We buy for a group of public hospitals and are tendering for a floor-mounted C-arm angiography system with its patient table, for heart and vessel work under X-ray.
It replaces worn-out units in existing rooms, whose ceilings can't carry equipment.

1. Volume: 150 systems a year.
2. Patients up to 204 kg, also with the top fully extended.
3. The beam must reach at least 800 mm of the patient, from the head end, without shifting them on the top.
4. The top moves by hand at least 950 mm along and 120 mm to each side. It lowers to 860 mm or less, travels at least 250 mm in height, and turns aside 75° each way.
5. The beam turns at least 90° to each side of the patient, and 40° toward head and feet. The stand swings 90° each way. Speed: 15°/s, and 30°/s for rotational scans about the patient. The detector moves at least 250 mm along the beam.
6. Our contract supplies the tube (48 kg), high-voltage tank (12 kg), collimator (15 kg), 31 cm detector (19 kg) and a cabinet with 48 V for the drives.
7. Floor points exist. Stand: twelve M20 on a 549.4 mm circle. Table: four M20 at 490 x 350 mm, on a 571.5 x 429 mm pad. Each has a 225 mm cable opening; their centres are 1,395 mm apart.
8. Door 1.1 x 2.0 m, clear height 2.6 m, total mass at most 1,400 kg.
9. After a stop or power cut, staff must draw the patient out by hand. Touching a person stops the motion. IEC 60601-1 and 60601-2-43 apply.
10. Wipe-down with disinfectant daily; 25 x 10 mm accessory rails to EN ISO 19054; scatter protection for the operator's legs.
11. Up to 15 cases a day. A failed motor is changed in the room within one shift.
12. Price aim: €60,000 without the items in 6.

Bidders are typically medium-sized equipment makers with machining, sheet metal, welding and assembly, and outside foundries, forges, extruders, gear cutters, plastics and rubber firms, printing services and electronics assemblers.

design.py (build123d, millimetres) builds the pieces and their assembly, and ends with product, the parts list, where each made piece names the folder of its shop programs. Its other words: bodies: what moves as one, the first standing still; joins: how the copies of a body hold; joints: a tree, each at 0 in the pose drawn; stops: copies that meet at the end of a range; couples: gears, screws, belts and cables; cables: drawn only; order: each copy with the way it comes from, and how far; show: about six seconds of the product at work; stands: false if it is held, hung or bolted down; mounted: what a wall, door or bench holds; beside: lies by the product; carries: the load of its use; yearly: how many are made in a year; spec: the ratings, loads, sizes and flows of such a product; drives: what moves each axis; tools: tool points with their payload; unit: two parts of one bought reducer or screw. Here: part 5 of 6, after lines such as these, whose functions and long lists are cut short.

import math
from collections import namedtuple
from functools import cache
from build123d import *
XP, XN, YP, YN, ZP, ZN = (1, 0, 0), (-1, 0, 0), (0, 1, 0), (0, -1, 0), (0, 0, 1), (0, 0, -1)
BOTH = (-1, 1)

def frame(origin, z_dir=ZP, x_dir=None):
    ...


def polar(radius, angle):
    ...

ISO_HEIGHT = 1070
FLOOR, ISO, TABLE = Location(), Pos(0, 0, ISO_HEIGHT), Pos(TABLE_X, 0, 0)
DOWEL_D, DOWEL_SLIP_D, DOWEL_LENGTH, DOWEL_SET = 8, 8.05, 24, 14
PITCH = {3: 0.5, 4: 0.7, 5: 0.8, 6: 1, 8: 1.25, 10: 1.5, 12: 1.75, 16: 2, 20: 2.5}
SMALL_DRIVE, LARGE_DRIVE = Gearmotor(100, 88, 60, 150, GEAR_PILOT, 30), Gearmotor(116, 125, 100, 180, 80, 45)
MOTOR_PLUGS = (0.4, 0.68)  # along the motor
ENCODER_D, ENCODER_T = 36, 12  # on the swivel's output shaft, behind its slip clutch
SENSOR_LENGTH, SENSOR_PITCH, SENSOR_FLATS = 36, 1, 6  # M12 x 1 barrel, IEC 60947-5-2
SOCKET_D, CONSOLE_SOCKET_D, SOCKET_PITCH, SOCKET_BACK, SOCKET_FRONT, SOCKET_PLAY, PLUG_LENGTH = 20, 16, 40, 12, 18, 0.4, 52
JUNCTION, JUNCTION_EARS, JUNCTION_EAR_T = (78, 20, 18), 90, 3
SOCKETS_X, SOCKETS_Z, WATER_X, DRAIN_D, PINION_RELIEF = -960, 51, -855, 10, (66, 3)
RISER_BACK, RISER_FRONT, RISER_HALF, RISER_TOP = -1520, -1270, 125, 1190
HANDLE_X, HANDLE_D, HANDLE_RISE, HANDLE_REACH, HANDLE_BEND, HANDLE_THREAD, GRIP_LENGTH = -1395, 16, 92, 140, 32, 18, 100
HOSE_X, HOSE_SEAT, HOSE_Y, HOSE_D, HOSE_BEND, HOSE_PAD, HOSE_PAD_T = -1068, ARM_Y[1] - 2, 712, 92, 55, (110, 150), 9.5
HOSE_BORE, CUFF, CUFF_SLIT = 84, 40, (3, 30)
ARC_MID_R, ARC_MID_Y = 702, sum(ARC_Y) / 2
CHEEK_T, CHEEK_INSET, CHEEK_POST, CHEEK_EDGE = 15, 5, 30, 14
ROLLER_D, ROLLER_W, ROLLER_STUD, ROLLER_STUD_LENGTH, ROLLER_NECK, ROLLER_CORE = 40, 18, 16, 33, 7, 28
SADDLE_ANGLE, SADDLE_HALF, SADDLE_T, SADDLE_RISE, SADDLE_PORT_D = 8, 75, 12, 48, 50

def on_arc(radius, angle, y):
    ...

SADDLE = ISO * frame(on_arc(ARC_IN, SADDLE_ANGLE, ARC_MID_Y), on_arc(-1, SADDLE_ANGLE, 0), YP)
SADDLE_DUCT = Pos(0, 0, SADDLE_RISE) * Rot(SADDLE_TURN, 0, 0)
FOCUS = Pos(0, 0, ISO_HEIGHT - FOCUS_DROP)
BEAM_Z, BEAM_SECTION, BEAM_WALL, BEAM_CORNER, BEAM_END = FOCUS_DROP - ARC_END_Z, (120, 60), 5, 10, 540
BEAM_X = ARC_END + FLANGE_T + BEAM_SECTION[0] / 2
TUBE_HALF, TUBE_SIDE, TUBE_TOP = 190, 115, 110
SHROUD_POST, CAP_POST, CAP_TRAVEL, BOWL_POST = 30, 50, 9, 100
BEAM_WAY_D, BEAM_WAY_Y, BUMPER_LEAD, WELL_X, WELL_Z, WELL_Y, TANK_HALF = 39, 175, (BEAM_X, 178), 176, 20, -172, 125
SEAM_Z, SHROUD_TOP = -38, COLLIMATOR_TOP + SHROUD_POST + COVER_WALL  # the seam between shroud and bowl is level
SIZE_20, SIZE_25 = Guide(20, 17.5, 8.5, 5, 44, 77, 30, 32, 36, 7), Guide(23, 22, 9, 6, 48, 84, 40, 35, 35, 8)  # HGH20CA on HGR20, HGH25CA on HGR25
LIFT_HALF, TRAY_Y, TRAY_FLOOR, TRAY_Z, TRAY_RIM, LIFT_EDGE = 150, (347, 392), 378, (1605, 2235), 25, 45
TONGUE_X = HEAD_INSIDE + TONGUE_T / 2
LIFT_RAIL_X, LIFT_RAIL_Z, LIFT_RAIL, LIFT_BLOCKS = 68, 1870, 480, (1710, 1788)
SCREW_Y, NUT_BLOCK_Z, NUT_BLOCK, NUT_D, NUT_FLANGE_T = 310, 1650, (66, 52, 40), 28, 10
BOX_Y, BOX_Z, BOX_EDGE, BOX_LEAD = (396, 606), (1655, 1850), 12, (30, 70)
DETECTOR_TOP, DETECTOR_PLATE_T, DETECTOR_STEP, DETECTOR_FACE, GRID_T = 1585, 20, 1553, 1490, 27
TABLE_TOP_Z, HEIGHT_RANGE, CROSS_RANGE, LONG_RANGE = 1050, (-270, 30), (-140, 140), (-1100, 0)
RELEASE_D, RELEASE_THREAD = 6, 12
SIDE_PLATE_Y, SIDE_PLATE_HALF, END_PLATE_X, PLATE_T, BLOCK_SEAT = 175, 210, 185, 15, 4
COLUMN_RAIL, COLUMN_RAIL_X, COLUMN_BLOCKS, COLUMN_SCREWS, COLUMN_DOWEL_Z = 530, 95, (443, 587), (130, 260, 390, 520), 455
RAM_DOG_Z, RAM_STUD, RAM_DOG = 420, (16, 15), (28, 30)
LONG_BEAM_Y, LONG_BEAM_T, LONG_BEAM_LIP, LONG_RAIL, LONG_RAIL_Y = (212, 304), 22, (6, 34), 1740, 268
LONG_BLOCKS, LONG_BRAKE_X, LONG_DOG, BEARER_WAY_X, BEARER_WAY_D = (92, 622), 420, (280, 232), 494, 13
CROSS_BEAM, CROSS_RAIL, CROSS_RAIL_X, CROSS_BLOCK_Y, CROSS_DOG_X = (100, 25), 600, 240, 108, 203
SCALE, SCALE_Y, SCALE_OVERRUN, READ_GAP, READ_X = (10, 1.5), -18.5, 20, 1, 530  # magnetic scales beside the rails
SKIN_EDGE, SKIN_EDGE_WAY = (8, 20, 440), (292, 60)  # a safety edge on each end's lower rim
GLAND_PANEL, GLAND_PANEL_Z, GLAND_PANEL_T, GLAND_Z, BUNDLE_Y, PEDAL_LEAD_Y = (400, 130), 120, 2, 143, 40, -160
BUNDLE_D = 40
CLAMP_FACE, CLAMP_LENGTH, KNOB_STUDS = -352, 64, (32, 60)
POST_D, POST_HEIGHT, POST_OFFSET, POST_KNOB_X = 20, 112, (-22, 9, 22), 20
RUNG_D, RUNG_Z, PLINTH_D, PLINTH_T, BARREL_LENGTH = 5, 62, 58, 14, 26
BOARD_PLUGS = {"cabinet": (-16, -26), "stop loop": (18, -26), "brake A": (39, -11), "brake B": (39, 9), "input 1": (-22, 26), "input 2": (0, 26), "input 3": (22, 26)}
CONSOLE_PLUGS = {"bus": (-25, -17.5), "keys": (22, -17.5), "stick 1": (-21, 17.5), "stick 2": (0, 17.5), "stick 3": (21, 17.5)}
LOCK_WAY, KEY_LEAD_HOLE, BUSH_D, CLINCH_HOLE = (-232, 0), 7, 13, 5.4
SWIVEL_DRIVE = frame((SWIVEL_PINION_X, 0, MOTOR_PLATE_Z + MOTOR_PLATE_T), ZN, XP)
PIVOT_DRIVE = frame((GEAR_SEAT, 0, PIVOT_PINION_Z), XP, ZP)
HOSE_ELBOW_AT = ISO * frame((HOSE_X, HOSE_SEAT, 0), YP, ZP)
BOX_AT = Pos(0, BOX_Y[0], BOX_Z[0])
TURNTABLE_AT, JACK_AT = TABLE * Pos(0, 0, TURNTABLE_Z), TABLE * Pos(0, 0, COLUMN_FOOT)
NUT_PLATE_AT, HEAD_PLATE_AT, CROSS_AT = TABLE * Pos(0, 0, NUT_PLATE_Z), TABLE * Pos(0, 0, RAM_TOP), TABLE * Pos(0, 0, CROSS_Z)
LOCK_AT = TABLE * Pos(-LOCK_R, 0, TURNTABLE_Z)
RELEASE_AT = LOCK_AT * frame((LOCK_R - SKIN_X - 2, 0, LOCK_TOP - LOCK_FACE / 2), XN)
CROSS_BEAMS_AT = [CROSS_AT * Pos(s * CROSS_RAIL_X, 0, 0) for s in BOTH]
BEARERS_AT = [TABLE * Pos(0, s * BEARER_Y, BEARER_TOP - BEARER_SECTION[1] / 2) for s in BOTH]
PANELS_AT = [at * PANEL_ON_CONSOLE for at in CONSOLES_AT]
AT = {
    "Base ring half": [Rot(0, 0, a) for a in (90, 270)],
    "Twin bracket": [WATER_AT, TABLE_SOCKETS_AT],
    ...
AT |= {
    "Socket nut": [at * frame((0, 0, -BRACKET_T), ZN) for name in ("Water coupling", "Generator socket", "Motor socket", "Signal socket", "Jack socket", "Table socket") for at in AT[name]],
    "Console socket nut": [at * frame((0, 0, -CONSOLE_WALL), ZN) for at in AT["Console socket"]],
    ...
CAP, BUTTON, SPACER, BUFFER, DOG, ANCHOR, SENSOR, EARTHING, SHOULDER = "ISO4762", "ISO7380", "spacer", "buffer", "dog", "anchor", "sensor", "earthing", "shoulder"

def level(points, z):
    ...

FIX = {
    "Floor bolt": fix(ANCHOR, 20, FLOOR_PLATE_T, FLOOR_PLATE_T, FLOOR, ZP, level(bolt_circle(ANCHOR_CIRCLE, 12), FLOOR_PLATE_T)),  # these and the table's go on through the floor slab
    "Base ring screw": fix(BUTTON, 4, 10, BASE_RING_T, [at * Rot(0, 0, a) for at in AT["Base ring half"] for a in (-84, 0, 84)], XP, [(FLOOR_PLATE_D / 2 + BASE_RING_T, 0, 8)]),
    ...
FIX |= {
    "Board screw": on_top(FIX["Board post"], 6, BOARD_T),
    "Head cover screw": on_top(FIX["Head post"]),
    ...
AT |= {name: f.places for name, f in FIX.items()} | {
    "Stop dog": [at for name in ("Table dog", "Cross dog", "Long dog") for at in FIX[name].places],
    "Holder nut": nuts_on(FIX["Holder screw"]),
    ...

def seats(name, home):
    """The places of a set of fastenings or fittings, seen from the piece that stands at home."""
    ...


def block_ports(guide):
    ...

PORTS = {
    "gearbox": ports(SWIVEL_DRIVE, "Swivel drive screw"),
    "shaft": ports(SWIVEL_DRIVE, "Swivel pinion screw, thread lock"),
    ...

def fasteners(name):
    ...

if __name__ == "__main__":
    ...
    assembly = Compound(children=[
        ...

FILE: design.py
        *fasteners("Upper elbow screw"),  # Upper elbow screw
        *fasteners("Lower elbow screw"),  # Lower elbow screw
        *fasteners("Lift head screw"),  # Lift head screw
        *fasteners("Lift rail screw"),  # Lift rail screw
        *fasteners("Lift block screw"),  # Lift block screw
        *fasteners("Carriage screw"),  # Carriage screw
        *fasteners("Lift buffer"),  # Lift buffer
        *fasteners("Nut block screw"),  # Nut block screw
        *fasteners("Ball nut screw"),  # Ball nut screw
        *fasteners("Mount screw"),  # Mount screw
        *fasteners("Coupling screw"),  # Coupling screw
        *fasteners("Lift motor screw"),  # Lift motor screw
        *fasteners("Gusset screw"),  # Gusset screw
        *fasteners("Lift cover screw"),  # Lift cover screw
        *fasteners("Detector plate screw"),  # Detector plate screw
        *fasteners("Detector screw"),  # Detector screw
        *fasteners("Rim screw"),  # Rim screw
        *fasteners("Grid screw"),  # Grid screw
        *fasteners("Hood post"),  # Hood post
        *fasteners("Box cover screw"),  # Box cover screw
        *fasteners("Table bolt"),  # Table bolt
        *fasteners("Table ring screw"),  # Table ring screw
        *fasteners("Turntable screw"),  # Turntable screw
        *fasteners("Swivel lock screw"),  # Swivel lock screw
        *fasteners("Table buffer"),  # Table buffer
        *fasteners("Jack screw"),  # Jack screw
        *fasteners("Jack nut screw"),  # Jack nut screw
        *fasteners("Column rail screw"),  # Column rail screw
        *fasteners("Column block screw"),  # Column block screw
        *fasteners("Column screw"),  # Column screw
        *fasteners("Ram hood screw"),  # Ram hood screw
        *fasteners("Read head screw"),  # Read head screw
        *fasteners("Column stop screw"),  # Column stop screw
        *fasteners("Column buffer"),  # Column buffer
        *fasteners("Cross rail screw"),  # Cross rail screw
        *fasteners("Cross block screw"),  # Cross block screw
        *fasteners("Cross buffer"),  # Cross buffer
        *fasteners("Bearer screw"),  # Bearer screw
        *fasteners("Keel screw"),  # Keel screw
        *fasteners("Long rail screw"),  # Long rail screw
        *fasteners("Long block screw"),  # Long block screw
        *fasteners("Long buffer"),  # Long buffer
        *fasteners("Top screw"),  # Top screw
        *fasteners("Accessory rail screw"),  # Accessory rail screw
        *fasteners("Lower skin screw"),  # Lower skin screw
        *fasteners("Gland panel screw"),  # Gland panel screw
        *fasteners("Apron screw"),  # Apron screw
        *fasteners("Upper skin screw"),  # Upper skin screw
        *fasteners("Console screw"),  # Console screw
        *fasteners("Console block screw"),  # Console block screw
        *fasteners("Console board screw"),  # Console board screw
        *fasteners("Skirt clamp screw"),  # Skirt clamp screw
        *fasteners("Holder screw"),  # Holder screw
        *fasteners("Skirt screw"),  # Skirt screw
        *fasteners("Flap screw"),  # Flap screw
        *fasteners("Strap screw"),  # Strap screw
        *fasteners("Flap bar screw"),  # Flap bar screw
        *fasteners("Panel post"),  # Panel post
        *fasteners("Earth screw"),  # Earth screw
        *fasteners("Panel screw"),  # Panel screw
        *fasteners("Guard screw"),  # Guard screw
        *fasteners("Foot guard screw"),  # Foot guard screw
        *fasteners("Pedal screw"),  # Pedal screw
        *fasteners("Board screw"),  # Board screw
        *fasteners("Head cover screw"),  # Head cover screw
        *fasteners("Near cover screw"),  # Near cover screw
        *fasteners("Far cover screw"),  # Far cover screw
        *fasteners("Cap screw"),  # Cap screw
        *fasteners("Bowl screw"),  # Bowl screw
        *fasteners("Hood screw"),  # Hood screw
    ])


# ---- The product
def each(*names):
    """The copies of the pieces named; the name of a copy or of a group stands for itself."""
    return [c for n in names for c in ([n] if n[-1].isdigit() or n[0] == "@" else [f"{n}-{k + 1}" for k in range(len(AT.get(n, [0])))])]


def part_of(name, which, parts=2):
    size = len(AT[name]) // parts
    return each(name)[which * size : (which + 1) * size]


def numbered(name, *numbers):
    return [f"{name}-{k}" for k in numbers]


def junctions(*numbers):
    return [copy for k in numbers for copy in numbered("Junction box", k) + numbered("Junction screw", 2 * k - 1, 2 * k)]


def xyz(vector):
    return [round(v, 4) for v in vector]


def thread(d, start, end, male=False, pitch=None):
    return {"male": male, "d": d, "pitch": pitch or PITCH[d], "from": xyz(start), "to": xyz(end)}


def dog_threads(home, name, *which):
    return [thread(FIX[name].d, seat.position, (seat * Pos(0, 0, -PLATE_T)).position) for k, seat in enumerate(seats(name, home)) if k in which]


def made(material, finish, *names, **more):
    return {n: {"folder": n.lower().replace(" ", "_"), "material": material, "finish": finish, **more} for n in names}


def bought(what, grams, finish="steel", holes=(), threads=(), **more):
    threads = [*threads, *(thread(d, at.position, (at * Pos(0, 0, -depth)).position) for d, at, depth in holes)]
    return {"bought": what, "grams": grams, "finish": finish, **({"threads": threads} if threads else {}), **more}


def bought_fastener(f):
    stud = thread(f.d, (0, 0, 0), (0, 0, -f.length), True)
    if f.kind == SPACER:
        return bought(f"hexagon spacer bolt M{f.d} x {f.body[1]}, male and female", round(f.body[0] ** 2 * f.body[1] / 145), "zinc steel", threads=[stud, thread(f.d, (0, 0, f.body[1]), (0, 0, f.body[1] - 2 * f.d))])
    if f.kind == BUFFER:
        return bought(f"rubber-sleeved steel stop buffer {f.body[0]} x {f.body[1]} with M{f.d} stud", round((f.body[0] ** 2 * f.body[1] + f.d**2 * f.length) / 200), "black rubber", threads=[stud], material="steel")
    if f.kind == SENSOR:
        return bought("two-channel gear-tooth position sensor M12 x 1, 24 V", 25, threads=[thread(f.d, (0, 0, SENSOR_LENGTH - SENSOR_FLATS - f.length), (0, 0, -f.length), True, SENSOR_PITCH)])
    if f.kind == EARTHING:
        return bought(f"earthing screw M{f.d} x {f.length + 2} with captive serrated washer, over a ring lug", 4, "zinc steel", threads=[stud])
    if f.kind == SHOULDER:
        return bought(f"shoulder screw ISO 7379 {f.body[0]} x {f.body[1]}, M{f.d}", 6, "blackened steel", threads=[thread(f.d, (0, 0, -f.body[1]), (0, 0, -f.length), True)])
    if f.kind == ANCHOR:
        return bought("floor through-bolt M20, drawn down to the floor", 110, "zinc steel", threads=[stud])
    return {"bought": f"{f.kind} M{f.d}x{f.length}", "finish": "zinc steel"}


def put(names, way=None, travel=60):
    step = {"put": each(*([names] if isinstance(names, str) else names))}
    return step | ({"path": way} if isinstance(way, list) else {"from": xyz(way), "travel": travel} if way else {})


def out_of(at):
    return tuple(round(v, 4) for v in Plane(at).z_dir)


def fit(*names, travel=None):
    """Steps that put screws and fittings in along their own axes."""
    ways = {}
    for copy in each(*names):
        name, _, number = copy.rpartition("-")
        ways.setdefault((name, out_of(AT[name][int(number) - 1])), []).append(copy)
    return [put(copies, way, travel or FIX[name].length + 45) for (name, way), copies in ways.items()]


def lift_rail_screws():
    """The upper ones first, then the lower ones with the blocks slid up."""
    lower, upper = (part_of("Lift rail screw", k, 4) + part_of("Lift rail screw", k + 2, 4) for k in (0, 1))
    return fit(*upper) + [step | {"aside": {block: [0, 0, LIFT_RAIL / 2] for block in each("Lift block")}} for step in fit(*lower)]


def one_by_one(names, way, travel):
    return [put(copy, way, travel) for copy in each(*names)]


def group(name, *steps):
    return {"group": name, "steps": list(steps)}


def hinge(name, on, moves, at, axis, span=None, **more):
    return {"name": name, "type": "hinge", "on": on, "moves": moves, "at": xyz(at.position), "axis": axis, **({"range": span} if span else {}), **more}


def slide(*words, **more):
    return hinge(*words, **more) | {"type": "slide"}


def stations(runs):
    """runs: a body, then the points on it that a cable passes. Each comes with its body and the cable's direction there."""
    points = [(body, Vector(p)) for body, *spots in runs for p in spots]
    legs = [(b[1] - a[1]).normalized() for a, b in zip(points, points[1:])]
    return [(body, p, (come + go).normalized()) for (body, p), come, go in zip(points, legs[:1] + legs, legs + legs[-1:])]


def cable(d, finish, *runs):
    return {"d": d, "finish": finish, "through": [[body, xyz(p), xyz(way)] for body, p, way in stations(runs)]}


def in_bundle(runs, side, lane):
    """The runs of one lead of a bundle, beside its middle line; side: the way in which the lane's first size counts at the start."""
    side, lead = Vector(side), []
    for body, p, way in stations(runs):
        side = (side - way * side.dot(way)).normalized()
        lead.append((body, p + side * lane[0] + way.cross(side) * lane[1]))
    return lead


def in_arc(y, *angles, radius=ARC_MID_R):
    return [(ISO * Pos(on_arc(radius, a, y))).position for a in angles]


def bracket_with(name, bracket, sockets, nuts):
    return group(name, put(bracket), *fit(*sockets, *numbered("Socket nut", *nuts), travel=30))


def slide_beam(name, which, *more):
    return [group(name, put(f"Cross beam-{which + 1}"), put(f"Cross rail-{which + 1}", ZN), *fit(*part_of("Cross rail screw", which)), *more,
                  *(put(block, way, 300) for block, way in zip(part_of("Cross block", which), (YN, YP)))), put(f"@{name}", ZP)]


def hose_flange(name, which, way):
    return [group(name, put(f"Hose flange-{which + 1}"), put(f"Swivel felt-{which + 1}", YN, 20)), put(f"@{name}", way),
            *fit(*part_of("Limiter sleeve", 2 + which, 4), *part_of("Hose flange screw", which), travel=22)]

def rollers_on(cheek_name, which, way, *guards):
    units = (("Roller stud", "Load roller", "Side roller"), ("Follower stud", "Follower ring"))
    rollers = [roller for unit in units for roller in zip(*(part_of(n, which) for n in unit))]
    return group(cheek_name.lower(), put(cheek_name), *(put(roller, way) for roller in rollers), *fit(*part_of("Roller nut", which), travel=30),
                 put(numbered("Track guard", *guards), way), *fit(*numbered("Track guard screw", *(2 * k - j for k in guards for j in (1, 0)))))


def console(name, which, fittings, panel_steps):
    up = out_of(PANELS_AT[which])
    return [
        group(f"{name} panel".lower(), put(f"{name} panel"), *(put(unit, up) for unit in fittings), *fit(*part_of("Panel nut", which), travel=45), *panel_steps),
        group(f"{name} block".lower(), put(f"Console block-{which + 1}"), *fit(f"Earth screw-{which + 8}")),
        group(f"{name} console".lower(), put(f"{name} console"), *fit(*part_of("Panel insert", which), *part_of("Board insert", which), travel=20),
              *fit(*(f"Console {n}-{which + 1}" for n in ("socket", "socket nut", "plug", "board")), *part_of("Console board screw", which), travel=80), put(f"@{name} block".lower(), ZP),
              put(f"Rail clamp-{which + 1}", YP), *fit(*part_of("Console screw", which), travel=50), *fit(*part_of("Panel post", which), travel=80),
              put(f"@{name} panel".lower(), up), *fit(*part_of("Panel screw", which), *part_of("Console block screw", which))),
        put(f"@{name} console".lower(), XP, 1100),
    ]


def long_slide(side, which):
    runners = part_of("Long block", which)
    return [put(f"{side} long beam", ZN), *fit(*part_of("Top screw", which)), put(f"Long rail-{which + 1}", ZN), *fit(*part_of("Long rail screw", which), *part_of("Long buffer", which)),
            put(f"Beam keel-{which + 1}", (YP, YN)[which]), *fit(*part_of("Keel screw", which), f"Earth screw-{which + 6}"), *[put("Long scale", ZN)] * which,
            *one_by_one([runners[1], f"Long brake-{which + 1}", runners[0]], XN, 700), put(f"@{side} bearer".lower(), ZN)]


WHITE, BLUE, SLATE, GREY = "#e3e3dc paint", "#8fb0de paint", "#6f8cab paint", "#666b72 paint"
STEEL, STRONG_STEEL, ALUMINIUM, EXTRUDED, STAINLESS = "mild steel S235", "structural steel S355", "aluminium 6061-T6", "aluminium 6063-T6", "stainless steel 304"
SWIVEL_BEARING = "sealed crossed-roller slewing ring bearing 240 x 474 x 50, outer gear m3 z156"
PIVOT_BEARING = "sealed crossed-roller slewing ring bearing 110 x 360 x 45, induction-hardened outer gear m4 z88"
TABLE_BEARING = "sealed crossed-roller slewing ring bearing 230 x 402 x 40, outer gear m3 z132"
SWIVEL_MOTOR = "servo gearmotor 48 V 400 W, hypoid gearbox 100:1 with slip clutch, 1.3 N m brake, absolute encoder, second multi-turn absolute encoder on the output shaft"
PIVOT_MOTOR = "servo gearmotor 48 V 1000 W, 100 frame, hypoid gearbox 90:1 with case-hardened pinion shaft m4 z17, 8 N m brake, absolute encoder"
ARC_MOTOR = "servo gearmotor 48 V 400 W, hypoid gearbox 80:1, 1.3 N m brake, absolute encoder"
LIFT_MOTOR = "servo motor 48 V 400 W, 1.3 N m brake, absolute encoder"
LIFT_SCREW = "ball screw 16 x 5 with flanged safety nut and thrust bearing bracket"
TABLE_JACK = "worm gearbox jack 12:1 with ball screw 32 x 5 and servo motor 48 V 750 W, 2.4 N m brake, absolute encoder"
ROLLER = "sealed combined track roller bearing 40 with screw-adjusted side roller, M16 stud and clocking pin"
FOLLOWER = "sealed cam follower bearing 40 with eccentric M16 stud"
RAIL_BRAKE = "rail brake size 25, applied by magnet 24 V 12 W, with a spring-set drag of 20 N when off"
TOOTH_LOCK = "spring-applied tooth lock m3 with wedge-backed pawl, magnet release 24 V 20 W and latching hand release"
JOYSTICK, FOOT_PEDAL = "hold-to-run Hall joystick M22 with boot, 5 V", "pedal switch 24 V"
BARREL = [thread(22, (0, 0, 0), (0, 0, -BARREL_LENGTH), True, 1)]
SOCKET_BARREL = [thread(SOCKET_D, (0, 0, 0), (0, 0, -SOCKET_BACK), True, 1)]
PLUG_THREAD = (CONSOLE_SOCKET_D - 2, (0, 0, 6), (0, 0, SOCKET_FRONT))
RELEASE_ROD = [(LOCK_AT.inverse() * RELEASE_AT * Pos(0, 0, z)).position for z in (0, RELEASE_THREAD)]
DOG_STUD = [thread(10, (0, 0, -3), (0, 0, -12), True)]
ROLLER_THREAD = [thread(ROLLER_STUD, (0, 0, 2 - CHEEK_T), (0, 0, -ROLLER_STUD_LENGTH), True)]
JOYSTICKS = list(zip(each("Joystick"), each("Joystick lever")))
SCREW_LEAD = 5


# ---- Cable ways
def spots(home, *points):
    return [(home * Pos(p)).position for p in points]


def board_plug(which, name):
    """Out of one of a brake board's plugs."""
    return spots(AT["Brake board"][which], (*BOARD_PLUGS[name], 6), (*BOARD_PLUGS[name], 30))


def from_socket(name, which=0):
    return spots(AT[name][which], (0, 0, -SOCKET_BACK), (0, 0, -SOCKET_BACK - 20))


def from_junction(number, along, side=0):
    """Out of a junction box's lid, or out of one of its long sides."""
    _, width, height = JUNCTION
    return spots(AT["Junction box"][number - 1], *((along, side * (width / 2 + out), height / 2) if side else (along, 0, height + out) for out in (0, 10)))


def earth_point(number):
    return spots(AT["Earth screw"][number - 1], (0, 0, 4))[0]


def motor_plug(at, drive, which):
    """The power plug of a gearmotor (0), or its brake's (1)."""
    return spots(at, (-drive.size / 2 - 34 - MOTOR_PLUGS[which] * drive.length, -drive.motor / 2 - 12, -drive.height / 2))[0]


def up_the_riser(lane):
    return [(-1200, lane, 140), (-1385, lane, 215), (-1440, lane, 400)]


def hose_loop(*angles):
    return spots(frame((-895, HOSE_Y, 1345), YN), *(polar(255, a) for a in angles))


def through_the_saddle(side):
    end = HOSE_Y - ARC_MID_Y
    bend = spots(SADDLE * SADDLE_DUCT, (end, 0, -93), (end, 0, -HOSE_BEND), (end - 16, 0, -16), (end - HOSE_BEND, 0, 0))
    return bend + spots(SADDLE, (60, 0, SADDLE_RISE + 6), (16, 0, 36), (0, 0, -6), (0, 22 * side, -50), (0, 75 * side, -60))


def to_the_hose(name, *start):
    d, finish, lane = LINES[name]
    return cable(d, finish, ("L arm", *start), *in_bundle(STAND_WAY + HOSE_WAY, YP, lane))


def from_the_hose(name, way, *end):
    d, finish, lane = LINES[name]
    return cable(d, finish, *in_bundle(way, Plane(SADDLE).y_dir, lane), ("arc", *end))


def into_the_lift(side):
    """From the lift head's junction box over a web, and through the tray's slot."""
    way = ((JUNCTION[0] / 2, 406, 1833), (80, 412, 1836), (104, 410, 1838), (TONGUE_X, 396, 1838), (TONGUE_X, 374, 1838), (TONGUE_X - 1, 335, 1837), (100, 300, 1795))
    return [(side * x, y, z) for x, y, z in way]


def lift_loop(side):
    return spots(frame((side * 88, 264, 1708), XP), *(polar(36, -45 * k) for k in range(5)))


def round_the_column(side, z):
    return spots(TABLE, *((x, side * y, z) for x, y in ((250, 180), (205, 209), (145, 210), (-135, 210), (-205, 209))))


def up_through_bearer(side, lane):
    return spots(TABLE, (345, side * 60 - lane, 910), *((BEARER_WAY_X + lane + x, side * (LONG_RAIL_Y + y), z) for x, y, z in ((-30, -90, 902), (0, -20, 900), (0, 0, 914), (0, 0, 930), (0, 0, 950))))


def in_console(start, end):
    return cable(3, "white plastic", ("tabletop", *start, *end[::-1]))


def under_fitting(at, depth=34, side=0):
    return spots(at, (0, 4 * side, -depth), (0, 4 * side, -depth - 6))


def console_plug(which, name, side=0):
    """Out of one of a console board's plugs; side: toward its first pin (-1) or its last (1)."""
    return spots(AT["Console board"][which] * Pos(CONSOLE_PLUGS[name]), (3.75 * side, 0, 6), (3.75 * side, 0, 16))


def behind_socket(which, side=0, along=0):
    return spots(AT["Console socket"][which] * Pos(4 * along, 4 * side), (0, 0, -SOCKET_BACK), (0, 0, -SOCKET_BACK - 20))


def console_lead(which, *way):
    return cable(9, "white plastic", ("tabletop", *spots(AT["Console plug"][which], (0, 0, PLUG_LENGTH), (0, 0, PLUG_LENGTH + 8)), *way))


POWER, SIGNAL, EARTH, WATER, HEAVY, WRAP = "orange plastic", "grey plastic", "yellow plastic", "blue plastic", "black rubber", "#dcdcdc plastic"
LINES = {  # what runs side by side through the pivot and the hose: diameter, finish, place in the bundle
    "generator 0": (12, HEAVY, (6, -6)), "generator 1": (12, HEAVY, (6, 6)), "water 0": (12, WATER, (-6, -6)), "water 1": (12, WATER, (-6, 6)),
    "anode": (7, POWER, (0, -14)), "collimator": (7, SIGNAL, (-14, 0)), "earth": (5, EARTH, (0, 13)), "lift": (10, POWER, (16, 0)), "detector": (8, SIGNAL, (13, 14)),
}
STAND_WAY = [("L arm", (-1150, 0, 135), (-1270, 0, 150), (-1385, -10, 240), (-1430, -45, 400), (-1452, -84, 580), (-1452, -84, 880), (-1440, -58, 1000), (-1375, -10, 1062), (-1310, 0, ISO_HEIGHT)),
             ("offset arm", *level([(-1235, 0), (-1168, 28), (-1145, 95), (-1140, 380)], ISO_HEIGHT))]
HOSE_WAY = [("offset arm", (-1078, 545, ISO_HEIGHT), *spots(HOSE_ELBOW_AT, (0, 0, -22), (0, 0, 29), (16, 0, 68), *((x, 0, HOSE_Y - HOSE_SEAT) for x in (HOSE_BEND, 93))))]
TUBE_WAY = [("arc", *through_the_saddle(-1), *in_arc(ARC_MID_Y, -15, -30, -45, -60, -73),
             *spots(FOCUS, *level([(-135, ARC_MID_Y), (-110, ARC_MID_Y), (-92, ARC_MID_Y), (-56, 480), (BEAM_X, 444), (BEAM_X, 400), (BEAM_X, 250)], BEAM_Z)))]
LIFT_WAY = [("arc", *through_the_saddle(1), *in_arc(ARC_MID_Y, 30, 45, 60, 76), (-105, ARC_MID_Y, 1764))]
BUNDLE_END = (1692, BUNDLE_Y, GLAND_Z)
CABLES = [
    # tube end: the generator's two cores to the tank and two high-voltage cables on to the tube, water there and back, anode motor, earth
    *[to_the_hose(f"generator {k}", *from_socket("Generator socket", k)) for k in (0, 1)],
    *[from_the_hose(f"generator {k}", TUBE_WAY, *((BEAM_X + s * x, y, z) for x, y, z in ((6, 212, 372), (6, 184, 361), (7, 172, 332), (8, 162, 268), (10, 100, 222), (13, -110, 218), (15, -160, 240),
                                                                                         (15, WELL_Y, 276), (15, WELL_Y, 294)))) for k, s in enumerate(BOTH)],
    *[cable(12, HEAVY, ("arc", *spots(FOCUS, *((s * x, y, WELL_Z) for x, y in ((TANK_HALF + 6, WELL_Y), (138, WELL_Y), (165, -161), (WELL_X, -134), (WELL_X, -TUBE_SIDE)))))) for s in BOTH],
    *[to_the_hose(f"water {k}", *from_socket("Water coupling", k), (SOCKETS_X, 18 * s, 78), (-1030, 14 * s, 86)) for k, s in enumerate(BOTH)],
    *[from_the_hose(f"water {k}", TUBE_WAY, *((BEAM_X + 6 * s, y, z) for y, z in ((208, 385), (180, 396), (168, 424))), (5 * s - 12, 160 + 7 * s, 466), (155 + 5 * s, 140 + 8 * s, 485),
                    (206, 58 + 12 * s, 486), (210, 25 + 10 * s, 446), (210, 25 + 10 * s, 418)) for k, s in enumerate(BOTH)],
    to_the_hose("anode", *from_socket("Motor socket", 4)),
    from_the_hose("anode", TUBE_WAY, (-57, 200, 378), (-52, 140, 378), (-52, TUBE_SIDE, 378)),
    to_the_hose("earth", earth_point(1), (-905, -88, 68), (-965, -94, 72), (-1040, -60, 95)),
    from_the_hose("earth", TUBE_WAY, (-26, 186, 378), (-32, 165, 358), (-30, 163, 342), (-16, 158, 332), (35, 152, 338), (58, 144, 364), earth_point(2)),
    # collimator, the cap's safety edge and the bowl's sensor
    to_the_hose("collimator", *from_socket("Signal socket", 2)),
    from_the_hose("collimator", TUBE_WAY, (BEAM_X, 207, 393), (BEAM_X, 190, 401), (BEAM_X, 184, 432), (BEAM_X, 204, 456), *from_junction(1, 0)[::-1]),
    cable(6, SIGNAL, ("arc", *from_junction(1, -24), (-62, 205, 500), (-55, 160, 536), (-55, 120, 540))),
    cable(3, SIGNAL, ("arc", *from_junction(1, 18), (-28, 205, 520), *spots(FOCUS, *((*BUMPER_LEAD, SHROUD_TOP - z) for z in (25, 0))))),
    cable(3, SIGNAL, ("arc", *from_junction(1, 30), (12, 224, 446), (36, 220, 405), (40, 200, 260), (30, 172, 168), (20, 138, 142))),
    # lift motor, detector and the box's bumper; flat cables pass the tray's slots, and hang in a loop for the lift
    to_the_hose("lift", *from_socket("Motor socket", 3)),
    from_the_hose("lift", LIFT_WAY, (-40, 492, 1765), (6, 462, 1816), *from_junction(2, 12, 1)[::-1]),
    cable(5, POWER, ("arc", *into_the_lift(1)), ("detector", *lift_loop(1), (84, 240, 2040), (78, 285, 2118), (42, SCREW_Y, 2126))),
    to_the_hose("detector", *from_socket("Signal socket", 1)),
    from_the_hose("detector", LIFT_WAY, (-55, 492, 1775), (-18, 458, 1819), *from_junction(2, -12, 1)[::-1]),
    cable(5, SIGNAL, ("arc", *into_the_lift(-1)), ("detector", *lift_loop(-1), (-84, 238, 1990), (-50, 234, 2024), (-16, 226, 1990), (-5, 185, 1650), (0, 180, DETECTOR_TOP))),
    cable(3, SIGNAL, ("arc", *spots(BOX_AT, (*BOX_LEAD, 1), (*BOX_LEAD, 100)), (30, 445, 1818), *from_junction(2, 30, 1)[::-1])),
    *[cable(3, SIGNAL, ("detector", *spots(key, (0, 0, 0), (0, 0, -25)), (key.position.X / 3, key.position.Y / 3, TRAY_Z[0] + 6), (0, 0, DETECTOR_TOP))) for key in AT["Hood key"]],
    # the corrugated hose, in which the lines run on from the elbow to the saddle
    cable(HOSE_BORE, WRAP, ("hose elbow", *spots(AT["Hose clip"][0], (0, 0, 4 - CUFF), (0, 0, 8))), ("offset arm", *hose_loop(185, 140, 90)),
          ("arc", *hose_loop(55, 25), (-660, HOSE_Y, 1300), *spots(AT["Hose clip"][1], (0, 0, 4), (0, 0, 4 - CUFF)))),
    # arc, pivot and swivel motors
    cable(8, POWER, ("L arm", *from_socket("Motor socket", 2)), *in_bundle(STAND_WAY, YP, (-13, 14)),
          ("offset arm", (-1120, 448, 1064), (-1050, 470, 1067), (-975, 470, 1067), (-890, 440, 1150), (-800, 440, 1210), (-784, 475, 1214), (-784, 494, 1214))),
    cable(10, POWER, ("L arm", *from_socket("Motor socket", 1), *up_the_riser(104), (-1405, 106, 630), (-1369, 98, 686), motor_plug(PIVOT_DRIVE, LARGE_DRIVE, 0))),
    cable(8, POWER, ("L arm", *from_socket("Motor socket"), (-1020, 82, 104), (-992, 102, 122), (-900, 102, 124), (-785, 98, 126), (-745, 76, 126), motor_plug(SWIVEL_DRIVE, SMALL_DRIVE, 0))),
    cable(3, SIGNAL, ("L arm", *spots(SWIVEL_DRIVE, *level([(-ENCODER_D / 2, 0), (-62, 0)], -SMALL_DRIVE.height - ENCODER_T / 2)), (-695, 40, 172), (-730, 62, 140), motor_plug(SWIVEL_DRIVE, SMALL_DRIVE, 0))),
    # the stand's board: cabinet lead, stop loop, brakes, sensors
    cable(7, SIGNAL, ("L arm", *from_socket("Signal socket"), *up_the_riser(62), (-1445, 10, 630), *board_plug(0, "cabinet")[::-1])),
    cable(4, SIGNAL, ("L arm", *from_socket("Signal socket"), *up_the_riser(70), (-1455, 30, 650), *board_plug(0, "stop loop")[::-1])),
    cable(5, SIGNAL, ("L arm", *board_plug(0, "brake A"), (-1455, 60, 640), *up_the_riser(90)[::-1], (-900, 90, 138), (-795, 70, 127), motor_plug(SWIVEL_DRIVE, SMALL_DRIVE, 1))),
    cable(5, SIGNAL, ("L arm", *board_plug(0, "brake B"), (-1410, 84, 665), (-1365, 82, 650), motor_plug(PIVOT_DRIVE, LARGE_DRIVE, 1))),
    cable(3, SIGNAL, ("L arm", *board_plug(0, "input 3"), (-1445, 50, 690), *up_the_riser(84)[::-1], (-900, 88, 156), (-600, 70, 150), *spots(AT["Swivel sensor"][0], (0, 0, 30), (0, 0, 13)))),
    cable(3, SIGNAL, ("L arm", *board_plug(0, "input 2"), (-1430, -56, 790), (-1385, -72, 880), *spots(AT["Pivot sensor"][0], (0, 0, 35), (0, 0, 13)))),
    cable(3, SIGNAL, ("L arm", *board_plug(0, "input 1")), *in_bundle(STAND_WAY, YP, (-12, -12))[5:],
          ("offset arm", (-1118, 446, 1078), (-1050, 466, 1076), (-975, 470, 1076), (-915, 490, 1150), (-905, 540, 1170), (-905, 612, 1170), (-895, 636, 1140), *spots(AT["Arc sensor"][0], (0, 0, 14)))),
    # table column: jack, cabinet leads, swivel lock and sensor, and from the board to the column's junction box
    cable(10, POWER, ("table column", *from_socket("Jack socket"),
                      *spots(TABLE, (-232, -184, 170), (-232, -150, 205), (-222, -70, 205), (-170, -10, 190), (-90, 60, 178), (-30, 95, 175), (105, 110, 160), (153, 85, 151), (157, 52, 151)))),
    cable(7, SIGNAL, ("table column", *from_socket("Table socket"), *spots(TABLE, (-270, -178, 175), (-272, -110, 330), (-266, -35, 378)), *board_plug(1, "cabinet")[::-1])),
    cable(5, SIGNAL, ("table column", *from_socket("Table socket"), *spots(TABLE, (-279, -182, 175), (-280, -120, 400), (-256, -45, 462)), *from_junction(3, -30)[::-1])),
    cable(5, SIGNAL, ("table column", *board_plug(1, "brake A"), (1140, 36, 330), *spots(TURNTABLE_AT, (*LOCK_WAY, 50), (*LOCK_WAY, 0)))),
    cable(3, SIGNAL, ("table column", *board_plug(1, "input 2"), *spots(TABLE, (-255, 8, 290), (-228, 58, 185), (-180, 76, 160)), *spots(AT["Table sensor"][0], (0, 0, 35), (0, 0, 14)))),
    *[cable(4, SIGNAL, ("table column", *board_plug(1, plug), *spots(TABLE, (x, y, 420)), *from_junction(3, y)[::-1])) for plug, x, y in (("stop loop", -254, 0), ("brake B", -266, 10), ("input 3", -278, -10))],
    # one hybrid cable in a hanging loop to the ram, and one in an arch on to the cross carriage: brakes, bus, safety edges and earth
    cable(8, SIGNAL, ("table column", *from_junction(3, 25, -1), *spots(TABLE, (-232, 42, 512)), *spots(AT["Cable bush"][0], (0, 3, 22), (0, 0, 5), (0, 0, -8), (0, 0, -18), (0, 7, -36), (0, 26, -43))),
          ("table ram", *spots(TABLE, (-157, 53, 465), (-158, 27, 440), (-160, 0, 465), (-160, 0, 700)), *spots(AT["Cable bush"][1], (0, 0, -30), (0, 0, 4), (4, 0, 26), (27, 0, 43)), *from_junction(4, 0)[::-1])),
    cable(8, SIGNAL, ("table ram", *from_junction(4, 0, -1), *spots(AT["Cable bush"][2], (-12, 0, -36), (0, 0, -14), (0, 0, -4), (0, 0, 6), (25, 0, 45))),
          ("cross carriage", *spots(TABLE, (110, 0, 985), (248, 0, 966)), *from_junction(5, 0)[::-1])),
    cable(4, SIGNAL, ("table ram", *from_junction(4, 20, -1), *spots(HEAD_PLATE_AT, *level([(0, 85), (120, 40), (185, 35), (CROSS_RAIL_X - 23, 35)], PLATE_T + 2.5)))),
    cable(3, SIGNAL, ("table ram", *from_junction(4, 25, 1), *spots(HEAD_PLATE_AT, (-190, 20, PLATE_T + 6)), *spots(AT["Read head"][0], (0, -25, 9), (0, -5, 9)))),
    *[cable(2.5, SIGNAL, ("table ram", *spots(at, *((x, SKIN_EDGE_WAY[1], z) for x, z in ((308.4, 480), (307.6, 700), (307.6, 760), (307.5, 779), (304.4, 798), (294, 818), (292, 834), (292, 850), (285.5, 856.5), (262, 854), (185, 853)))),
                          *from_junction(4, 32 * s, -s)[::-1])) for s, at in zip((1, -1), AT["Skin edge"])],
    *[cable(4, SIGNAL, ("cross carriage", *from_junction(5, 20 * s, -1), *up_through_bearer(s, -2), *spots(AT["Long brake"][s > 0], (66, 0, 33), (55, 0, 31)))) for s in BOTH],
    cable(3, SIGNAL, ("cross carriage", *from_junction(5, 10, -1), *up_through_bearer(1, 3), *spots(AT["Read head"][1], (-26, -6, 10), (-12, 0, 11)))),
    # consoles: each fitting to its board; the board, the stop button's two channels and the earth to the socket; two leads, the wrapped bundle, and on to the column's junction box
    *[in_console(under_fitting(at), console_plug(k // 3, f"stick {k % 3 + 1}")) for k, at in enumerate(AT["Joystick"])],
    *[in_console(under_fitting(AT["Panning handle"][0], side=s), console_plug(0, "keys", 1.6 * s)) for s in BOTH],
    *[in_console(under_fitting(at, 0), console_plug(1, "keys")) for at in AT["Console key"]],
    *[in_console(under_fitting(AT["Stop button"][0], side=s), behind_socket(1, s)) for s in BOTH],
    *[in_console(console_plug(which, "bus", s), behind_socket(which, 0, s)) for which in (0, 1) for s in BOTH],
    console_lead(0, (2370, -408, 860), (2620, -400, 830), (2880, -385, 872), (3040, -380, 928), (3115, -380, 929), (3150, -330, 900), (3135, -250, 855)),
    console_lead(1, (2670, -408, 872), (2780, -400, 876), (2920, -375, 898), (3040, -368, 930), (3112, -368, 929), (3138, -325, 905), (3128, -250, 860)),
    cable(BUNDLE_D, WRAP, ("tabletop", (3133, -262, 868), (3124, -205, 790)),
          ("table column", (3000, -200, 495), (2790, -150, 170), (2550, 0, 40), (2250, -20, 30), (1950, 20, 70), (1775, BUNDLE_Y, GLAND_Z - 3), (1730, BUNDLE_Y, GLAND_Z), BUNDLE_END)),
    *[cable(9, "white plastic", ("table column", BUNDLE_END, (1660, 68, z - 50), *round_the_column(1, z), *spots(TABLE, (x, 160, z + 60), (x, 80, 430), (-256, y + 8, 463)), *from_junction(3, y)[::-1]))
      for x, y, z in ((-282, 21, 200), (-270, 32, 211))],
    # the table's earth: from its screw on the turntable over every slide; rails and panels get it through their screws' bare threads
    cable(4, EARTH, ("table column", earth_point(3), *spots(TABLE, (-286, -196, 180), (-288, -120, 410), (-260, -35, 463)), *from_junction(3, -20)[::-1])),
    cable(4, EARTH, ("table ram", *from_junction(4, -22, 1), earth_point(4))),
    cable(4, EARTH, ("cross carriage", *from_junction(5, -30), *spots(CROSS_BEAMS_AT[1], (30, -55, 58)), earth_point(5))),
    cable(4, EARTH, ("table column", BUNDLE_END, (1670, 10, 145), (1665, -100, 160), *round_the_column(-1, 170), earth_point(3))),
    cable(4, EARTH, ("tabletop", earth_point(6), (3105, -240, 945), (3130, -255, 865))),
    cable(4, EARTH, ("tabletop", earth_point(6), *((3090, y, z) for y, z in ((-207, 964), (0, 1005), (207, 964))), earth_point(7))),
    *[cable(3, EARTH, ("tabletop", *behind_socket(which), earth_point(8 + which))) for which in (0, 1)],
    # footswitch
    cable(7, SIGNAL, ("floor", *spots(AT["Pedal switch"][0], (0, 75, 12), (0, 130, 10)), (1790, -590, 4), (1893, -490, 4), (1830, -460, 4), (1640, -590, 4), (1580, -550, 4), (1640, -340, 4), (1745, -240, 45)),
          ("table column", (1765, -175, 122), *[(x, PEDAL_LEAD_Y, GLAND_Z) for x in (1740, 1728, 1692, 1675)], *round_the_column(-1, 200), (1145, -150, 260), (1132, -50, 322), *board_plug(1, "input 1")[::-1])),
    cable(5, SIGNAL, ("floor", *spots(AT["Pedal switch"][0], (44, 62, 12)), *spots(AT["Pedal switch"][1], (-44, 62, 12)))),
]

product = {
    "name": "Floor-mounted robotic C-arm angiography system with patient table",
    "yearly": 150,
    # Every cut edge that a hand or a lead can reach is rounded: by 1 mm along the arc's tracks, and elsewhere by 0.5 mm before painting. The model draws only the arc's.
    "pieces": {
        **made("cast iron", WHITE, "L arm", threads=[thread(HANDLE_D, (HANDLE_X, 0, RISER_TOP), (HANDLE_X, 0, RISER_TOP - HANDLE_THREAD))]),
        **made("aluminium A356", BLUE, "Offset arm", "Collar"),
        **made(EXTRUDED, WHITE, "Arc", "Near long beam", "Far long beam", "Rail clamp", "Knob clamp"),
        **made(EXTRUDED, WHITE, "Post clamp", threads=[thread(10, POST_OFFSET, (*POST_OFFSET[:2], POST_OFFSET[2] - 15))]),
        **made(STEEL, GREY, "Floor plate", "Belly plate", "Motor plate", "Near cheek", "Far cheek", "Tube flange", "Tube beam", "Tube cradle", "Bolted web", "Outer web", "Head tie",
               "Lift carriage", "Side plate", "End plate", "Ram web", "Nut plate"),
        **made(STRONG_STEEL, GREY, "Cross beam", "Beam keel", "Stop block"),
        **made(STEEL, GREY, "Turntable", threads=dog_threads(TURNTABLE_AT, "Table dog", 0, 1)),
        **made(STEEL, GREY, "Ram side", threads=dog_threads(AT["Ram side"][0], "Ram dog", 0)),
        **made(STEEL, GREY, "Head plate", threads=dog_threads(HEAD_PLATE_AT, "Cross dog", 0)),
        **made(STRONG_STEEL, WHITE, "Near bearer", threads=dog_threads(BEARERS_AT[0], "Long dog", 0)),
        **made(STRONG_STEEL, WHITE, "Far bearer", threads=dog_threads(BEARERS_AT[1], "Long dog", 1)),
        **made(STEEL, BLUE, "Table base"),
        **made(STEEL, "zinc steel", "End washer", "Idler spacer"),
        **made(STRONG_STEEL, WHITE, "Handle", threads=[thread(HANDLE_D, (0, 0, -HANDLE_THREAD), (0, 0, 2), True)]),  # lined up, and set with thread lock
        **made("steel DC01", WHITE, "Base ring half", "Hatch", "Foot lid", "Upper skin", "Cable holder", "Rack guard"),
        **made("steel DC01", BLUE, "Head skin", "Foot skin", "Gland panel"),
        **made("steel DC01", GREY, "Apron", "Ram hood"),
        **made("steel DC01", "zinc steel", "Socket bracket", "Twin bracket"),
        **made("free-cutting steel 11SMnPb30", "zinc steel", "Motor post"),
        **made("free-cutting steel 11SMnPb30", "blackened steel", "Idler pin"),
        **made("free-cutting steel 11SMnPb30", "zinc steel", "Stop dog", threads=DOG_STUD),
        **made("free-cutting steel 11SMnPb30", "zinc steel", "Ram dog", threads=[thread(RAM_STUD[0], (0, 0, -3), (0, 0, -RAM_STUD[1]), True)]),
        **made("alloy steel 42CrMo4", "blackened steel", "Pinion", "Arc pinion"),
        **made("steel C45", "blackened steel", "Idler wheel"),
        **made("steel C45", "nickel", "Arc rack"),
        **made("stainless spring steel 301", "stainless steel", "Inner strip", "Outer strip", "Side strip"),
        **made(ALUMINIUM, WHITE, "Back panel", "Lift tray", "Table panel", "Stand panel"),
        **made(ALUMINIUM, BLUE, "Detector plate"),
        **made(ALUMINIUM, "aluminium", "Nut block", "Gusset", "Cover block", "Console block", "Foot base"),
        **made(STAINLESS, "stainless steel", "Accessory rail", "Skirt bar", "Shield strap", "Flap bar", "Foot guard"),
        **made("stainless steel 303", "stainless steel", "Rail spacer"),
        **made("stainless steel 303", "stainless steel", "Rail post", threads=DOG_STUD),
        **made(STEEL, WHITE, "Track guard", "Guard hoop", "Guard rung", "Front guard"),
        **made("ABS V0", WHITE, "Tube shroud", "Tube cap", "Detector hood"),
        **made("ABS V0", "#e3e3dc plastic", "Upper elbow cover", "Lower elbow cover", "Box cover", "Table console", "Stand console"),
        **made("ABS V0", BLUE, "Tube bowl", "Lift cover", "Detector rim", "Detector bumper", "Near collar cover", "Far collar cover"),
        **made("ABS V0", SLATE, "Head cover"),
        **made("ABS V0", "#6f8cab plastic", "Pinion cover"),
        **made("PA12", WHITE, "Hose saddle", "Hose elbow", "Hose flange", "Joystick plinth"),
        **made("rubber", "#bdbdbf plastic", "Foot skirt", "Head skirt", "Shield flap"),  # lead rubber
        **made("FR4", "green", "Brake board", "Console board"),
        "Swivel gear ring": bought(SWIVEL_BEARING, 21600),
        "Swivel inner ring": bought(SWIVEL_BEARING, 19200, holes=PORTS["swivel ring"]),
        "Pivot gear ring": bought(PIVOT_BEARING, 14300),
        "Pivot inner ring": bought(PIVOT_BEARING, 11500, holes=PORTS["pivot ring"]),
        "Table outer ring": bought(TABLE_BEARING, 11200),
        "Table inner ring": bought(TABLE_BEARING, 9000, holes=PORTS["table ring"]),
        "Idler bearing inner": {"bought": "BEARING 6205"},
        "Idler bearing outer": {"bought": "BEARING 6205"},
        "Swivel gearmotor": bought(SWIVEL_MOTOR, 5600, "dark grey paint", PORTS["gearbox"]),
        "Swivel output shaft": bought(SWIVEL_MOTOR, 650, holes=PORTS["shaft"]),
        "Pivot gearmotor": bought(PIVOT_MOTOR, 13000, "dark grey paint"),
        "Pivot output shaft": bought(PIVOT_MOTOR, 2280),
        "Arc gearmotor": bought(ARC_MOTOR, 5600, "dark grey paint"),
        "Arc output shaft": bought(ARC_MOTOR, 650, holes=PORTS["shaft"]),
        "Roller stud": bought(ROLLER, 140, threads=ROLLER_THREAD),
        "Load roller": bought(ROLLER, 85),
        "Side roller": bought(ROLLER, 12),
        "Follower stud": bought(FOLLOWER, 160, threads=ROLLER_THREAD),
        "Follower ring": bought(FOLLOWER, 85),
        "Roller nut": {"bought": "ISO4032 M16"},
        **{f"{n} dowel": {"bought": f"ISO2338 {DOWEL_D}x{DOWEL_LENGTH}"} for n in ("Belly", "Collar", "Arc", "Column")},
        "Sensor nut": {"bought": "ISO4035 M12x1"},
        "Generator socket": bought("keyed touch-proof single-pole power socket M20, 1000 V 250 A", 45, "orange plastic", threads=SOCKET_BARREL),
        **{n: bought("keyed hybrid servo socket M20, 630 V 30 A, 90 A peak, with earth, brake and encoder contacts", 40, "nickel", threads=SOCKET_BARREL) for n in ("Motor socket", "Jack socket")},
        **{n: bought("keyed signal socket M20, 19 poles, 60 V 5 A", 35, "nickel", threads=SOCKET_BARREL) for n in ("Signal socket", "Table socket")},
        "Water coupling": bought("dry-break bulkhead water coupling M20 for 8 bore hose, brass", 55, "nickel", threads=SOCKET_BARREL),
        "Socket nut": bought("panel nut M20 x 1", 6, "nickel", threads=[thread(SOCKET_D, (0, 0, 0), (0, 0, 4), pitch=1)]),
        "Console socket": bought("keyed signal socket M16, 12 poles, 60 V 3 A", 22, "nickel", threads=[thread(CONSOLE_SOCKET_D, (0, 0, 0), (0, 0, -SOCKET_BACK), True, 1), thread(*PLUG_THREAD, True, 1)]),
        "Console socket nut": bought("panel nut M16 x 1", 4, "nickel", threads=[thread(CONSOLE_SOCKET_D, (0, 0, 0), (0, 0, 4), pitch=1)]),
        "Console plug": bought("screw-locking plug, 12 poles, with cord grip and bend-relief boot", 18, "white plastic", threads=[thread(*PLUG_THREAD, pitch=1)]),
        "Junction box": bought("passive distribution box 78 x 20 x 18 with keyed sockets, 60 V 30 A", 45, "grey plastic"),
        "Read head": bought("absolute magnetic read head with CAN output, 24 V", 30, "black plastic"),
        **{n: bought(f"self-adhesive magnetic scale tape 10 x {high - low + 2 * SCALE_OVERRUN}", round((high - low) / 14), "black plastic") for n, (low, high) in (("Cross scale", CROSS_RANGE), ("Long scale", LONG_RANGE))},
        "Tube bumper": bought("pressure-sensitive safety edge 30 x 12, closed to a ring, 24 V, ISO 13856-2", 220, "#8fb0de plastic", material="rubber"),
        "Box bumper": bought("pressure-sensitive safety bumper 324 x 190 x 25, 24 V, ISO 13856-3", 260, "#8fb0de plastic", material="foam"),
        "Skin edge": bought("pressure-sensitive safety edge 8 x 20 x 440 for a sheet's rim, 24 V, ISO 13856-2", 65, "#e3e3dc plastic", material="rubber"),
        "Bowl sensor": bought("self-adhesive capacitive collision sensor mat 290 x 290, range 80, 24 V", 180, "black plastic"),
        "Cap post": bought(f"hexagon spacer M5 x {CAP_POST}, tapped through", 14, "zinc steel", threads=[thread(5, (0, 0, 0), (0, 0, CAP_POST))]),
        "Hose clip": bought("worm-drive hose clip 80-100 x 12, DIN 3017", 38, "stainless steel"),
        "Swivel felt": bought("self-adhesive felt strip 4 x 3", 0.5, "grey felt", material="felt"),
        "Release knob": bought("mushroom knob 32 with M6 bush", 12, "red plastic", threads=[thread(RELEASE_D, (0, 0, 0), (0, 0, RELEASE_THREAD + 2))]),
        "Bar plug": bought("ribbed end plug for square tube 35 x 35", 12, "light grey plastic", material="TPE"),
        "Handle grip": bought("push-on grip for 16 rod", 50, "white plastic", material="rubber"),
        "X ray tube": bought("rotating-anode X-ray tube in its lead-lined housing, 125 kV", 48000, "light grey paint", PORTS["tube"]),
        "High voltage tank": bought("high-voltage tank 125 kV", 12000, "aluminium"),
        "Heat exchanger": bought("oil-to-water heat exchanger", 2800, "stainless steel"),
        "Collimator": bought("motorised collimator with contour filter, 24 V", 15000, "dark grey paint", PORTS["collimator"]),
        "Detector": bought("flat-panel X-ray detector 31 cm, 24 V, with capacitive collision sensor", 19000, BLUE, PORTS["detector"]),
        "Scatter grid": bought("anti-scatter grid 31 cm in its frame", 1500, "light grey plastic"),
        "Hood key": bought("self-adhesive membrane rocker key 70 x 36", 10, "#5b86c4 plastic"),
        "Console key": bought("self-adhesive membrane key 44 x 22", 4, "grey plastic"),
        "Ball screw": bought(LIFT_SCREW, 650),
        "Ball nut": bought(LIFT_SCREW, 210),
        "Screw mount": bought(LIFT_SCREW, 1300, "blackened steel", PORTS["mount"]),
        "Coupling": bought("clamping disc coupling 10 / 14", 60, "aluminium", PORTS["coupling"]),
        "Lift motor": bought(LIFT_MOTOR, 1300, "black paint"),
        "Lift rotor": bought(LIFT_MOTOR, 480),
        "Lift rail": bought(f"profile rail HGR20 x {LIFT_RAIL}", 1060),
        "Lift block": bought("profile rail block HGH20CA", 300, holes=block_ports(SIZE_20)),
        "Column rail": bought(f"profile rail HGR25 x {COLUMN_RAIL}", 1700),
        "Cross rail": bought(f"profile rail HGR25 x {CROSS_RAIL}", 1930),
        "Long rail": bought(f"profile rail HGR25 x {LONG_RAIL}", 5590),
        **{n: bought("profile rail block HGH25CA", 510, holes=block_ports(SIZE_25)) for n in ("Column block", "Cross block", "Long block")},
        **{n: bought(RAIL_BRAKE, 800, "blackened steel", block_ports(SIZE_25)) for n in ("Cross brake", "Long brake")},
        "Swivel lock": bought(TOOTH_LOCK, 1150, "blackened steel", PORTS["swivel lock"]),
        "Lock pawl": bought(TOOTH_LOCK, 300, threads=[thread(RELEASE_D, *RELEASE_ROD, True)]),
        "Cable bush": bought("strain-relief rubber grommet for a 13 hole and an 8 lead", 2, "black rubber", material="rubber"),
        "Beam bush": bought(f"open rubber grommet for a {BEAM_WAY_D} hole", 2, "black rubber", material="rubber"),
        "Apron nut": {"bought": "CLINCH M4"},
        "Jack": bought(TABLE_JACK, 10500, "dark grey paint"),
        "Jack spindle": bought(TABLE_JACK, 4300),
        "Jack nut": bought(TABLE_JACK, 930, holes=PORTS["jack nut"]),
        "Tabletop": bought("radiolucent carbon-fibre sandwich tabletop 2997 x 467 with threaded inserts", 28000, "#b4b7b8 paint", PORTS["top"]),
        "Bundle gland": bought("cable gland M50", 60, "grey plastic", threads=[thread(50, (0, 0, 0), (0, 0, -10), True, 1.5)]),
        "Bundle gland nut": bought("gland lock nut M50", 12, "grey plastic", threads=[thread(50, (0, 0, 0), (0, 0, 6), pitch=1.5)]),
        "Lead gland": bought("cable gland M16", 8, "grey plastic", threads=[thread(16, (0, 0, 0), (0, 0, -10), True, 1.5)]),
        "Lead gland nut": bought("gland lock nut M16", 2, "grey plastic", threads=[thread(16, (0, 0, 0), (0, 0, 5), pitch=1.5)]),
        **{n: bought(f"star knob 40 with M8 x {stud} stud", 35, "black plastic", threads=[thread(8, (0, 0, 0), (0, 0, stud), True)], material="steel") for n, stud in zip(("Clamp knob", "Skirt knob"), KNOB_STUDS)},
        "Joystick": bought(JOYSTICK, 45, "#6fb0f0 plastic", threads=BARREL),
        "Joystick lever": bought(JOYSTICK, 10, "white plastic"),
        "Panning handle": bought("panning handle M22 with brake release switch, 24 V", 90, "white plastic", threads=BARREL),
        "Stop button": bought("two-channel emergency stop button M22, 24 V", 45, "red plastic", threads=BARREL),
        "Panel nut": bought("panel nut M22 x 1", 6, "black plastic", threads=[thread(22, (0, 0, 0), (0, 0, 5), pitch=1)]),
        "Limiter sleeve": bought("split steel compression limiter for M6, 10 x 8.5", 3, "zinc steel", material="steel"),
        "Holder nut": {"bought": "ISO4032 M5"},
        "Panel insert": {"bought": "INSERT M4x6"},
        "Board insert": {"bought": "INSERT M3x5"},
        "Pedal switch": bought(FOOT_PEDAL, 300, "dark grey paint", PORTS["pedal"]),
        "Pedal": bought(FOOT_PEDAL, 90, "#d5dade paint"),
        **{name: bought_fastener(f) for name, f in FIX.items() if f.kind != DOG},
    },
    # Track rollers, joystick levers and pedals move inside their bought units, and are listed with what carries them
    "bodies": {
        "floor": each("Floor plate"),
        "L arm": each("L arm", "Swivel inner ring", "Deck screw", "Belly plate", "Belly screw", "Motor post", "Motor post screw", "Motor plate", "Idler pin", "Idler spacer",
                      "Idler bearing inner", "Idler screw, thread lock", "End washer-3", "Belly dowel", "Socket bracket", "Twin bracket-1", *each("Bracket screw")[:4], "Water coupling",
                      "Generator socket", "Motor socket", "Signal socket", *each("Socket nut")[:-2], *numbered("Sensor nut", 1, 2),
                      "Swivel gearmotor", "Swivel drive screw", "Swivel sensor", "Earth screw-1", "Hatch", "Hatch screw", "Back panel", "Back panel screw", "Brake board-1", *part_of("Board post", 0),
                      *part_of("Board screw", 0), "Handle", "Handle grip", "Head cover", "Head post", "Head cover screw", "Pinion cover", "Pinion cover screw", "Pivot gearmotor", "Pivot drive screw",
                      "Pivot sensor", "Pivot inner ring", "Pivot ring screw", "Stop block", "Stop block screw", "Foot lid", "Lid screw"),
        "idler": each("Idler wheel", "Idler bearing outer"),
        "swivel pinion": each("Swivel output shaft", "Pinion-1", "End washer-1", "Swivel pinion screw, thread lock"),
        "pivot pinion": each("Pivot output shaft"),

        "offset arm": each("Offset arm", "Pivot gear ring", "Drum screw", "Pivot buffer", "Collar", "Collar dowel", "Collar screw", "Near cheek", "Far cheek", "Near cheek screw", "Far cheek screw",
                           "Near cheek post", "Far cheek post", "Near collar cover", "Far collar cover", "Near cover screw", "Far cover screw", "Roller stud", "Load roller", "Side roller", "Roller nut",
                           "Track guard", "Track guard screw", "Arc gearmotor", "Arc drive screw", "Arc sensor", "Sensor nut-3", "Follower stud", "Follower ring",
                           "Hose flange", "Swivel felt", "Hose flange screw", *part_of("Limiter sleeve", 1)),
        "hose elbow": each("Hose elbow", "Hose clip-1"),
        "arc pinion": each("Arc output shaft", "Arc pinion", "End washer-2", "Arc pinion screw, thread lock"),
        "arc": each("Arc", "Inner strip", "Outer strip", "Side strip", "Arc rack", "Rack guard", "Rack screw", "Arc buffer", "Hose saddle", "Saddle screw", *part_of("Limiter sleeve", 0),
                    "Hose clip-2", "Arc dowel", "Tube flange", "Tube flange screw", "Tube beam", "Beam bush", "Tube cradle", "Earth screw-2", *junctions(1, 2), "Bowl sensor", "Shroud screw", "Cap guide screw",
                    "Tube screw", "X ray tube", "High voltage tank", "Tank screw", "Heat exchanger", "Exchanger screw", "Collimator", "Collimator screw", "Tube shroud", "Shroud post", "Tube bowl", "Bowl post",
                    "Bowl screw", "Tube bumper", "Tube cap", "Cap post", "Cap screw", "Upper elbow cover", "Upper elbow screw", "Lower elbow cover", "Lower elbow screw", "Bolted web", "Outer web", "Head tie",
                    "Lift head screw", "Box cover", "Box cover screw", "Box bumper", "Lift carriage", "Carriage screw", "Lift block", "Lift block screw", "Nut block", "Nut block screw", "Ball nut", "Ball nut screw"),
        "detector": each("Lift tray", "Lift rail", "Lift rail screw", "Lift buffer", "Screw mount", "Mount screw", "Lift motor", "Lift motor screw", "Gusset", "Gusset screw", "Lift cover", "Cover block",
                         "Lift cover screw", "Detector plate", "Detector plate screw", "Detector", "Detector screw", "Detector hood", "Hood post", "Hood screw", "Hood key", "Detector rim", "Rim screw",
                         "Scatter grid", "Detector bumper", "Grid screw"),
        "lift screw": each("Ball screw", "Coupling", "Coupling screw", "Lift rotor"),
        "table column": each("Turntable", "Table inner ring", "Turntable screw", "Swivel lock", "Swivel lock screw", "Side plate", "End plate", "Jack", "Jack screw", "Column block", "Column screw",
                             "Column block screw", "Column stop screw", "Brake board-2", *part_of("Board post", 1), *part_of("Board screw", 1), "Head skin", "Foot skin", "Lower skin screw", "Gland panel",
                             "Gland panel screw", "Earth screw-3", "Bundle gland", "Bundle gland nut", "Lead gland", "Lead gland nut", "Column buffer", "Cable bush-1", *each("Stop dog")[:2], "Column dowel",
                             "Twin bracket-2", *each("Bracket screw")[4:], "Jack socket", "Table socket", *each("Socket nut")[-2:], "Table sensor", "Sensor nut-4", *junctions(3)),
        "lock pawl": each("Lock pawl", "Release knob"),
        "jack spindle": each("Jack spindle"),
        "table ram": each("Head plate", "Ram side", "Ram web", "Nut plate", "Jack nut", "Jack nut screw", "Column rail", "Column rail screw", "Ram dog", "Stop dog-3", "Cross block", "Cross brake",
                          "Cross block screw", "Apron", "Apron screw", "Apron nut", "Upper skin", "Upper skin screw", "Skin edge", *numbered("Cable bush", 2, 3), "Ram hood", "Ram hood screw",
                          *junctions(4), "Earth screw-4", "Read head-1", *part_of("Read head screw", 0)),
        "cross carriage": each("Cross beam", "Cross rail", "Cross rail screw", "Cross buffer", "Cross scale", "Near bearer", "Far bearer", "Bearer screw", "Long block", "Long brake", "Long block screw",
                               *each("Stop dog")[3:], *junctions(5), "Earth screw-5", "Read head-2", *part_of("Read head screw", 1)),
        "tabletop": each("Tabletop", "Top screw", "Near long beam", "Far long beam", "Long rail", "Long rail screw", "Long buffer", "Accessory rail", "Rail spacer", "Accessory rail screw", "Rail clamp",
                         "Knob clamp", "Post clamp", "Clamp knob", "Skirt knob", "Rail post", "Cable holder", "Holder screw", "Skirt bar", "Skirt clamp screw", "Foot skirt", "Head skirt", "Shield flap", "Shield strap",
                         "Flap bar", "Skirt screw", "Flap screw", "Strap screw", "Flap bar screw", "Table console", "Stand console", "Console screw", "Console block", "Table panel", "Stand panel",
                         "Console block screw", "Console socket", "Console socket nut", "Console plug", "Holder nut", "Panel insert", "Panel post", "Panel screw", "Guard hoop", "Front guard", "Guard screw",
                         "Joystick", "Joystick lever", "Panning handle", "Stop button", "Panel nut", "Console key", "Console board", "Console board screw", "Board insert",
                         "Guard rung", "Joystick plinth", "Beam keel", "Keel screw", "Long scale", "Bar plug", *each("Earth screw")[5:]),
    },
    "joins": [
        *[[strip, "Arc-1", "glue"] for strip in each("Inner strip", "Outer strip", "Side strip")],  # bedded in epoxy on the bare, milled track
        ["Tube beam-1", "Tube flange-1", "weld"], ["Tube beam-1", "Tube cradle-1", "weld"],  # all welds are MIG fillets
        *[[tie, web, "weld"] for tie in each("Head tie") for web in each("Bolted web", "Outer web")],
        *[[plate, "Turntable-1", "weld"] for plate in each("End plate")],
        *[[web, "Head plate-1", "weld"] for web in each("Ram web")],
        *[[*pair, "braze"] for pair in zip(each("Guard rung"), each("Guard hoop"))],
        *[[plate, side, "weld"] for plate in each("Ram web", "Nut plate", "Head plate") for side in each("Ram side")],
        ["Idler bearing outer-1", "Idler wheel-1", "press"], ["Handle grip-1", "Handle-1", "press"],
        *[[sleeve, "Hose saddle-1", "press"] for sleeve in part_of("Limiter sleeve", 0)],
        *[[sleeve, flange, "press"] for k, flange in enumerate(each("Hose flange")) for sleeve in part_of("Limiter sleeve", 2 + k, 4)],
        *[[dowel, seat, "press"] for name, seat in (("Belly", "L arm-1"), ("Collar", "Offset arm-1"), ("Arc", "Arc-1")) for dowel in each(f"{name} dowel")],
        *[[dowel, plate, "press"] for k, plate in enumerate(each("End plate")) for dowel in part_of("Column dowel", k)],
        ["Cable bush-1", "End plate-1", "press"], ["Cable bush-2", "Head plate-1", "press"], ["Cable bush-3", "Ram hood-1", "press"],
        *[[plug, "Skirt bar-1", "press"] for plug in each("Bar plug")],
        *[[bush, "Tube beam-1", "press"] for bush in each("Beam bush")],
        ["Hose clip-1", "Hose elbow-1", "clamp"], ["Hose clip-2", "Hose saddle-1", "clamp"],
        *[[nut, apron, "press"] for k, apron in enumerate(each("Apron")) for nut in part_of("Apron nut", k)],  # clinched
        ["Coupling-1", "Ball screw-1", "clamp"], ["Coupling-1", "Lift rotor-1", "clamp"],
        ["Tube bumper-1", "Tube shroud-1", "glue"], ["Box bumper-1", "Box cover-1", "glue"], ["Bowl sensor-1", "Tube bowl-1", "glue"],
        ["Cross scale-1", "Cross beam-1", "glue"], ["Long scale-1", "Far long beam-1", "glue"],
        *[[*pair, "glue"] for pair in zip(each("Swivel felt", "Skin edge"), each("Hose flange", "Upper skin"))],
        *[[block, "Lift cover-1", "glue"] for block in each("Cover block")],
        *[[key, "Detector hood-1", "glue"] for key in each("Hood key")],
        *[[key, "Stand panel-1", "glue"] for key in each("Console key")],
        *[[insert, tub, "press"] for k, tub in enumerate(each("Table console", "Stand console")) for insert in part_of("Panel insert", k) + part_of("Board insert", k)],  # knurled, and set with heat
    ],
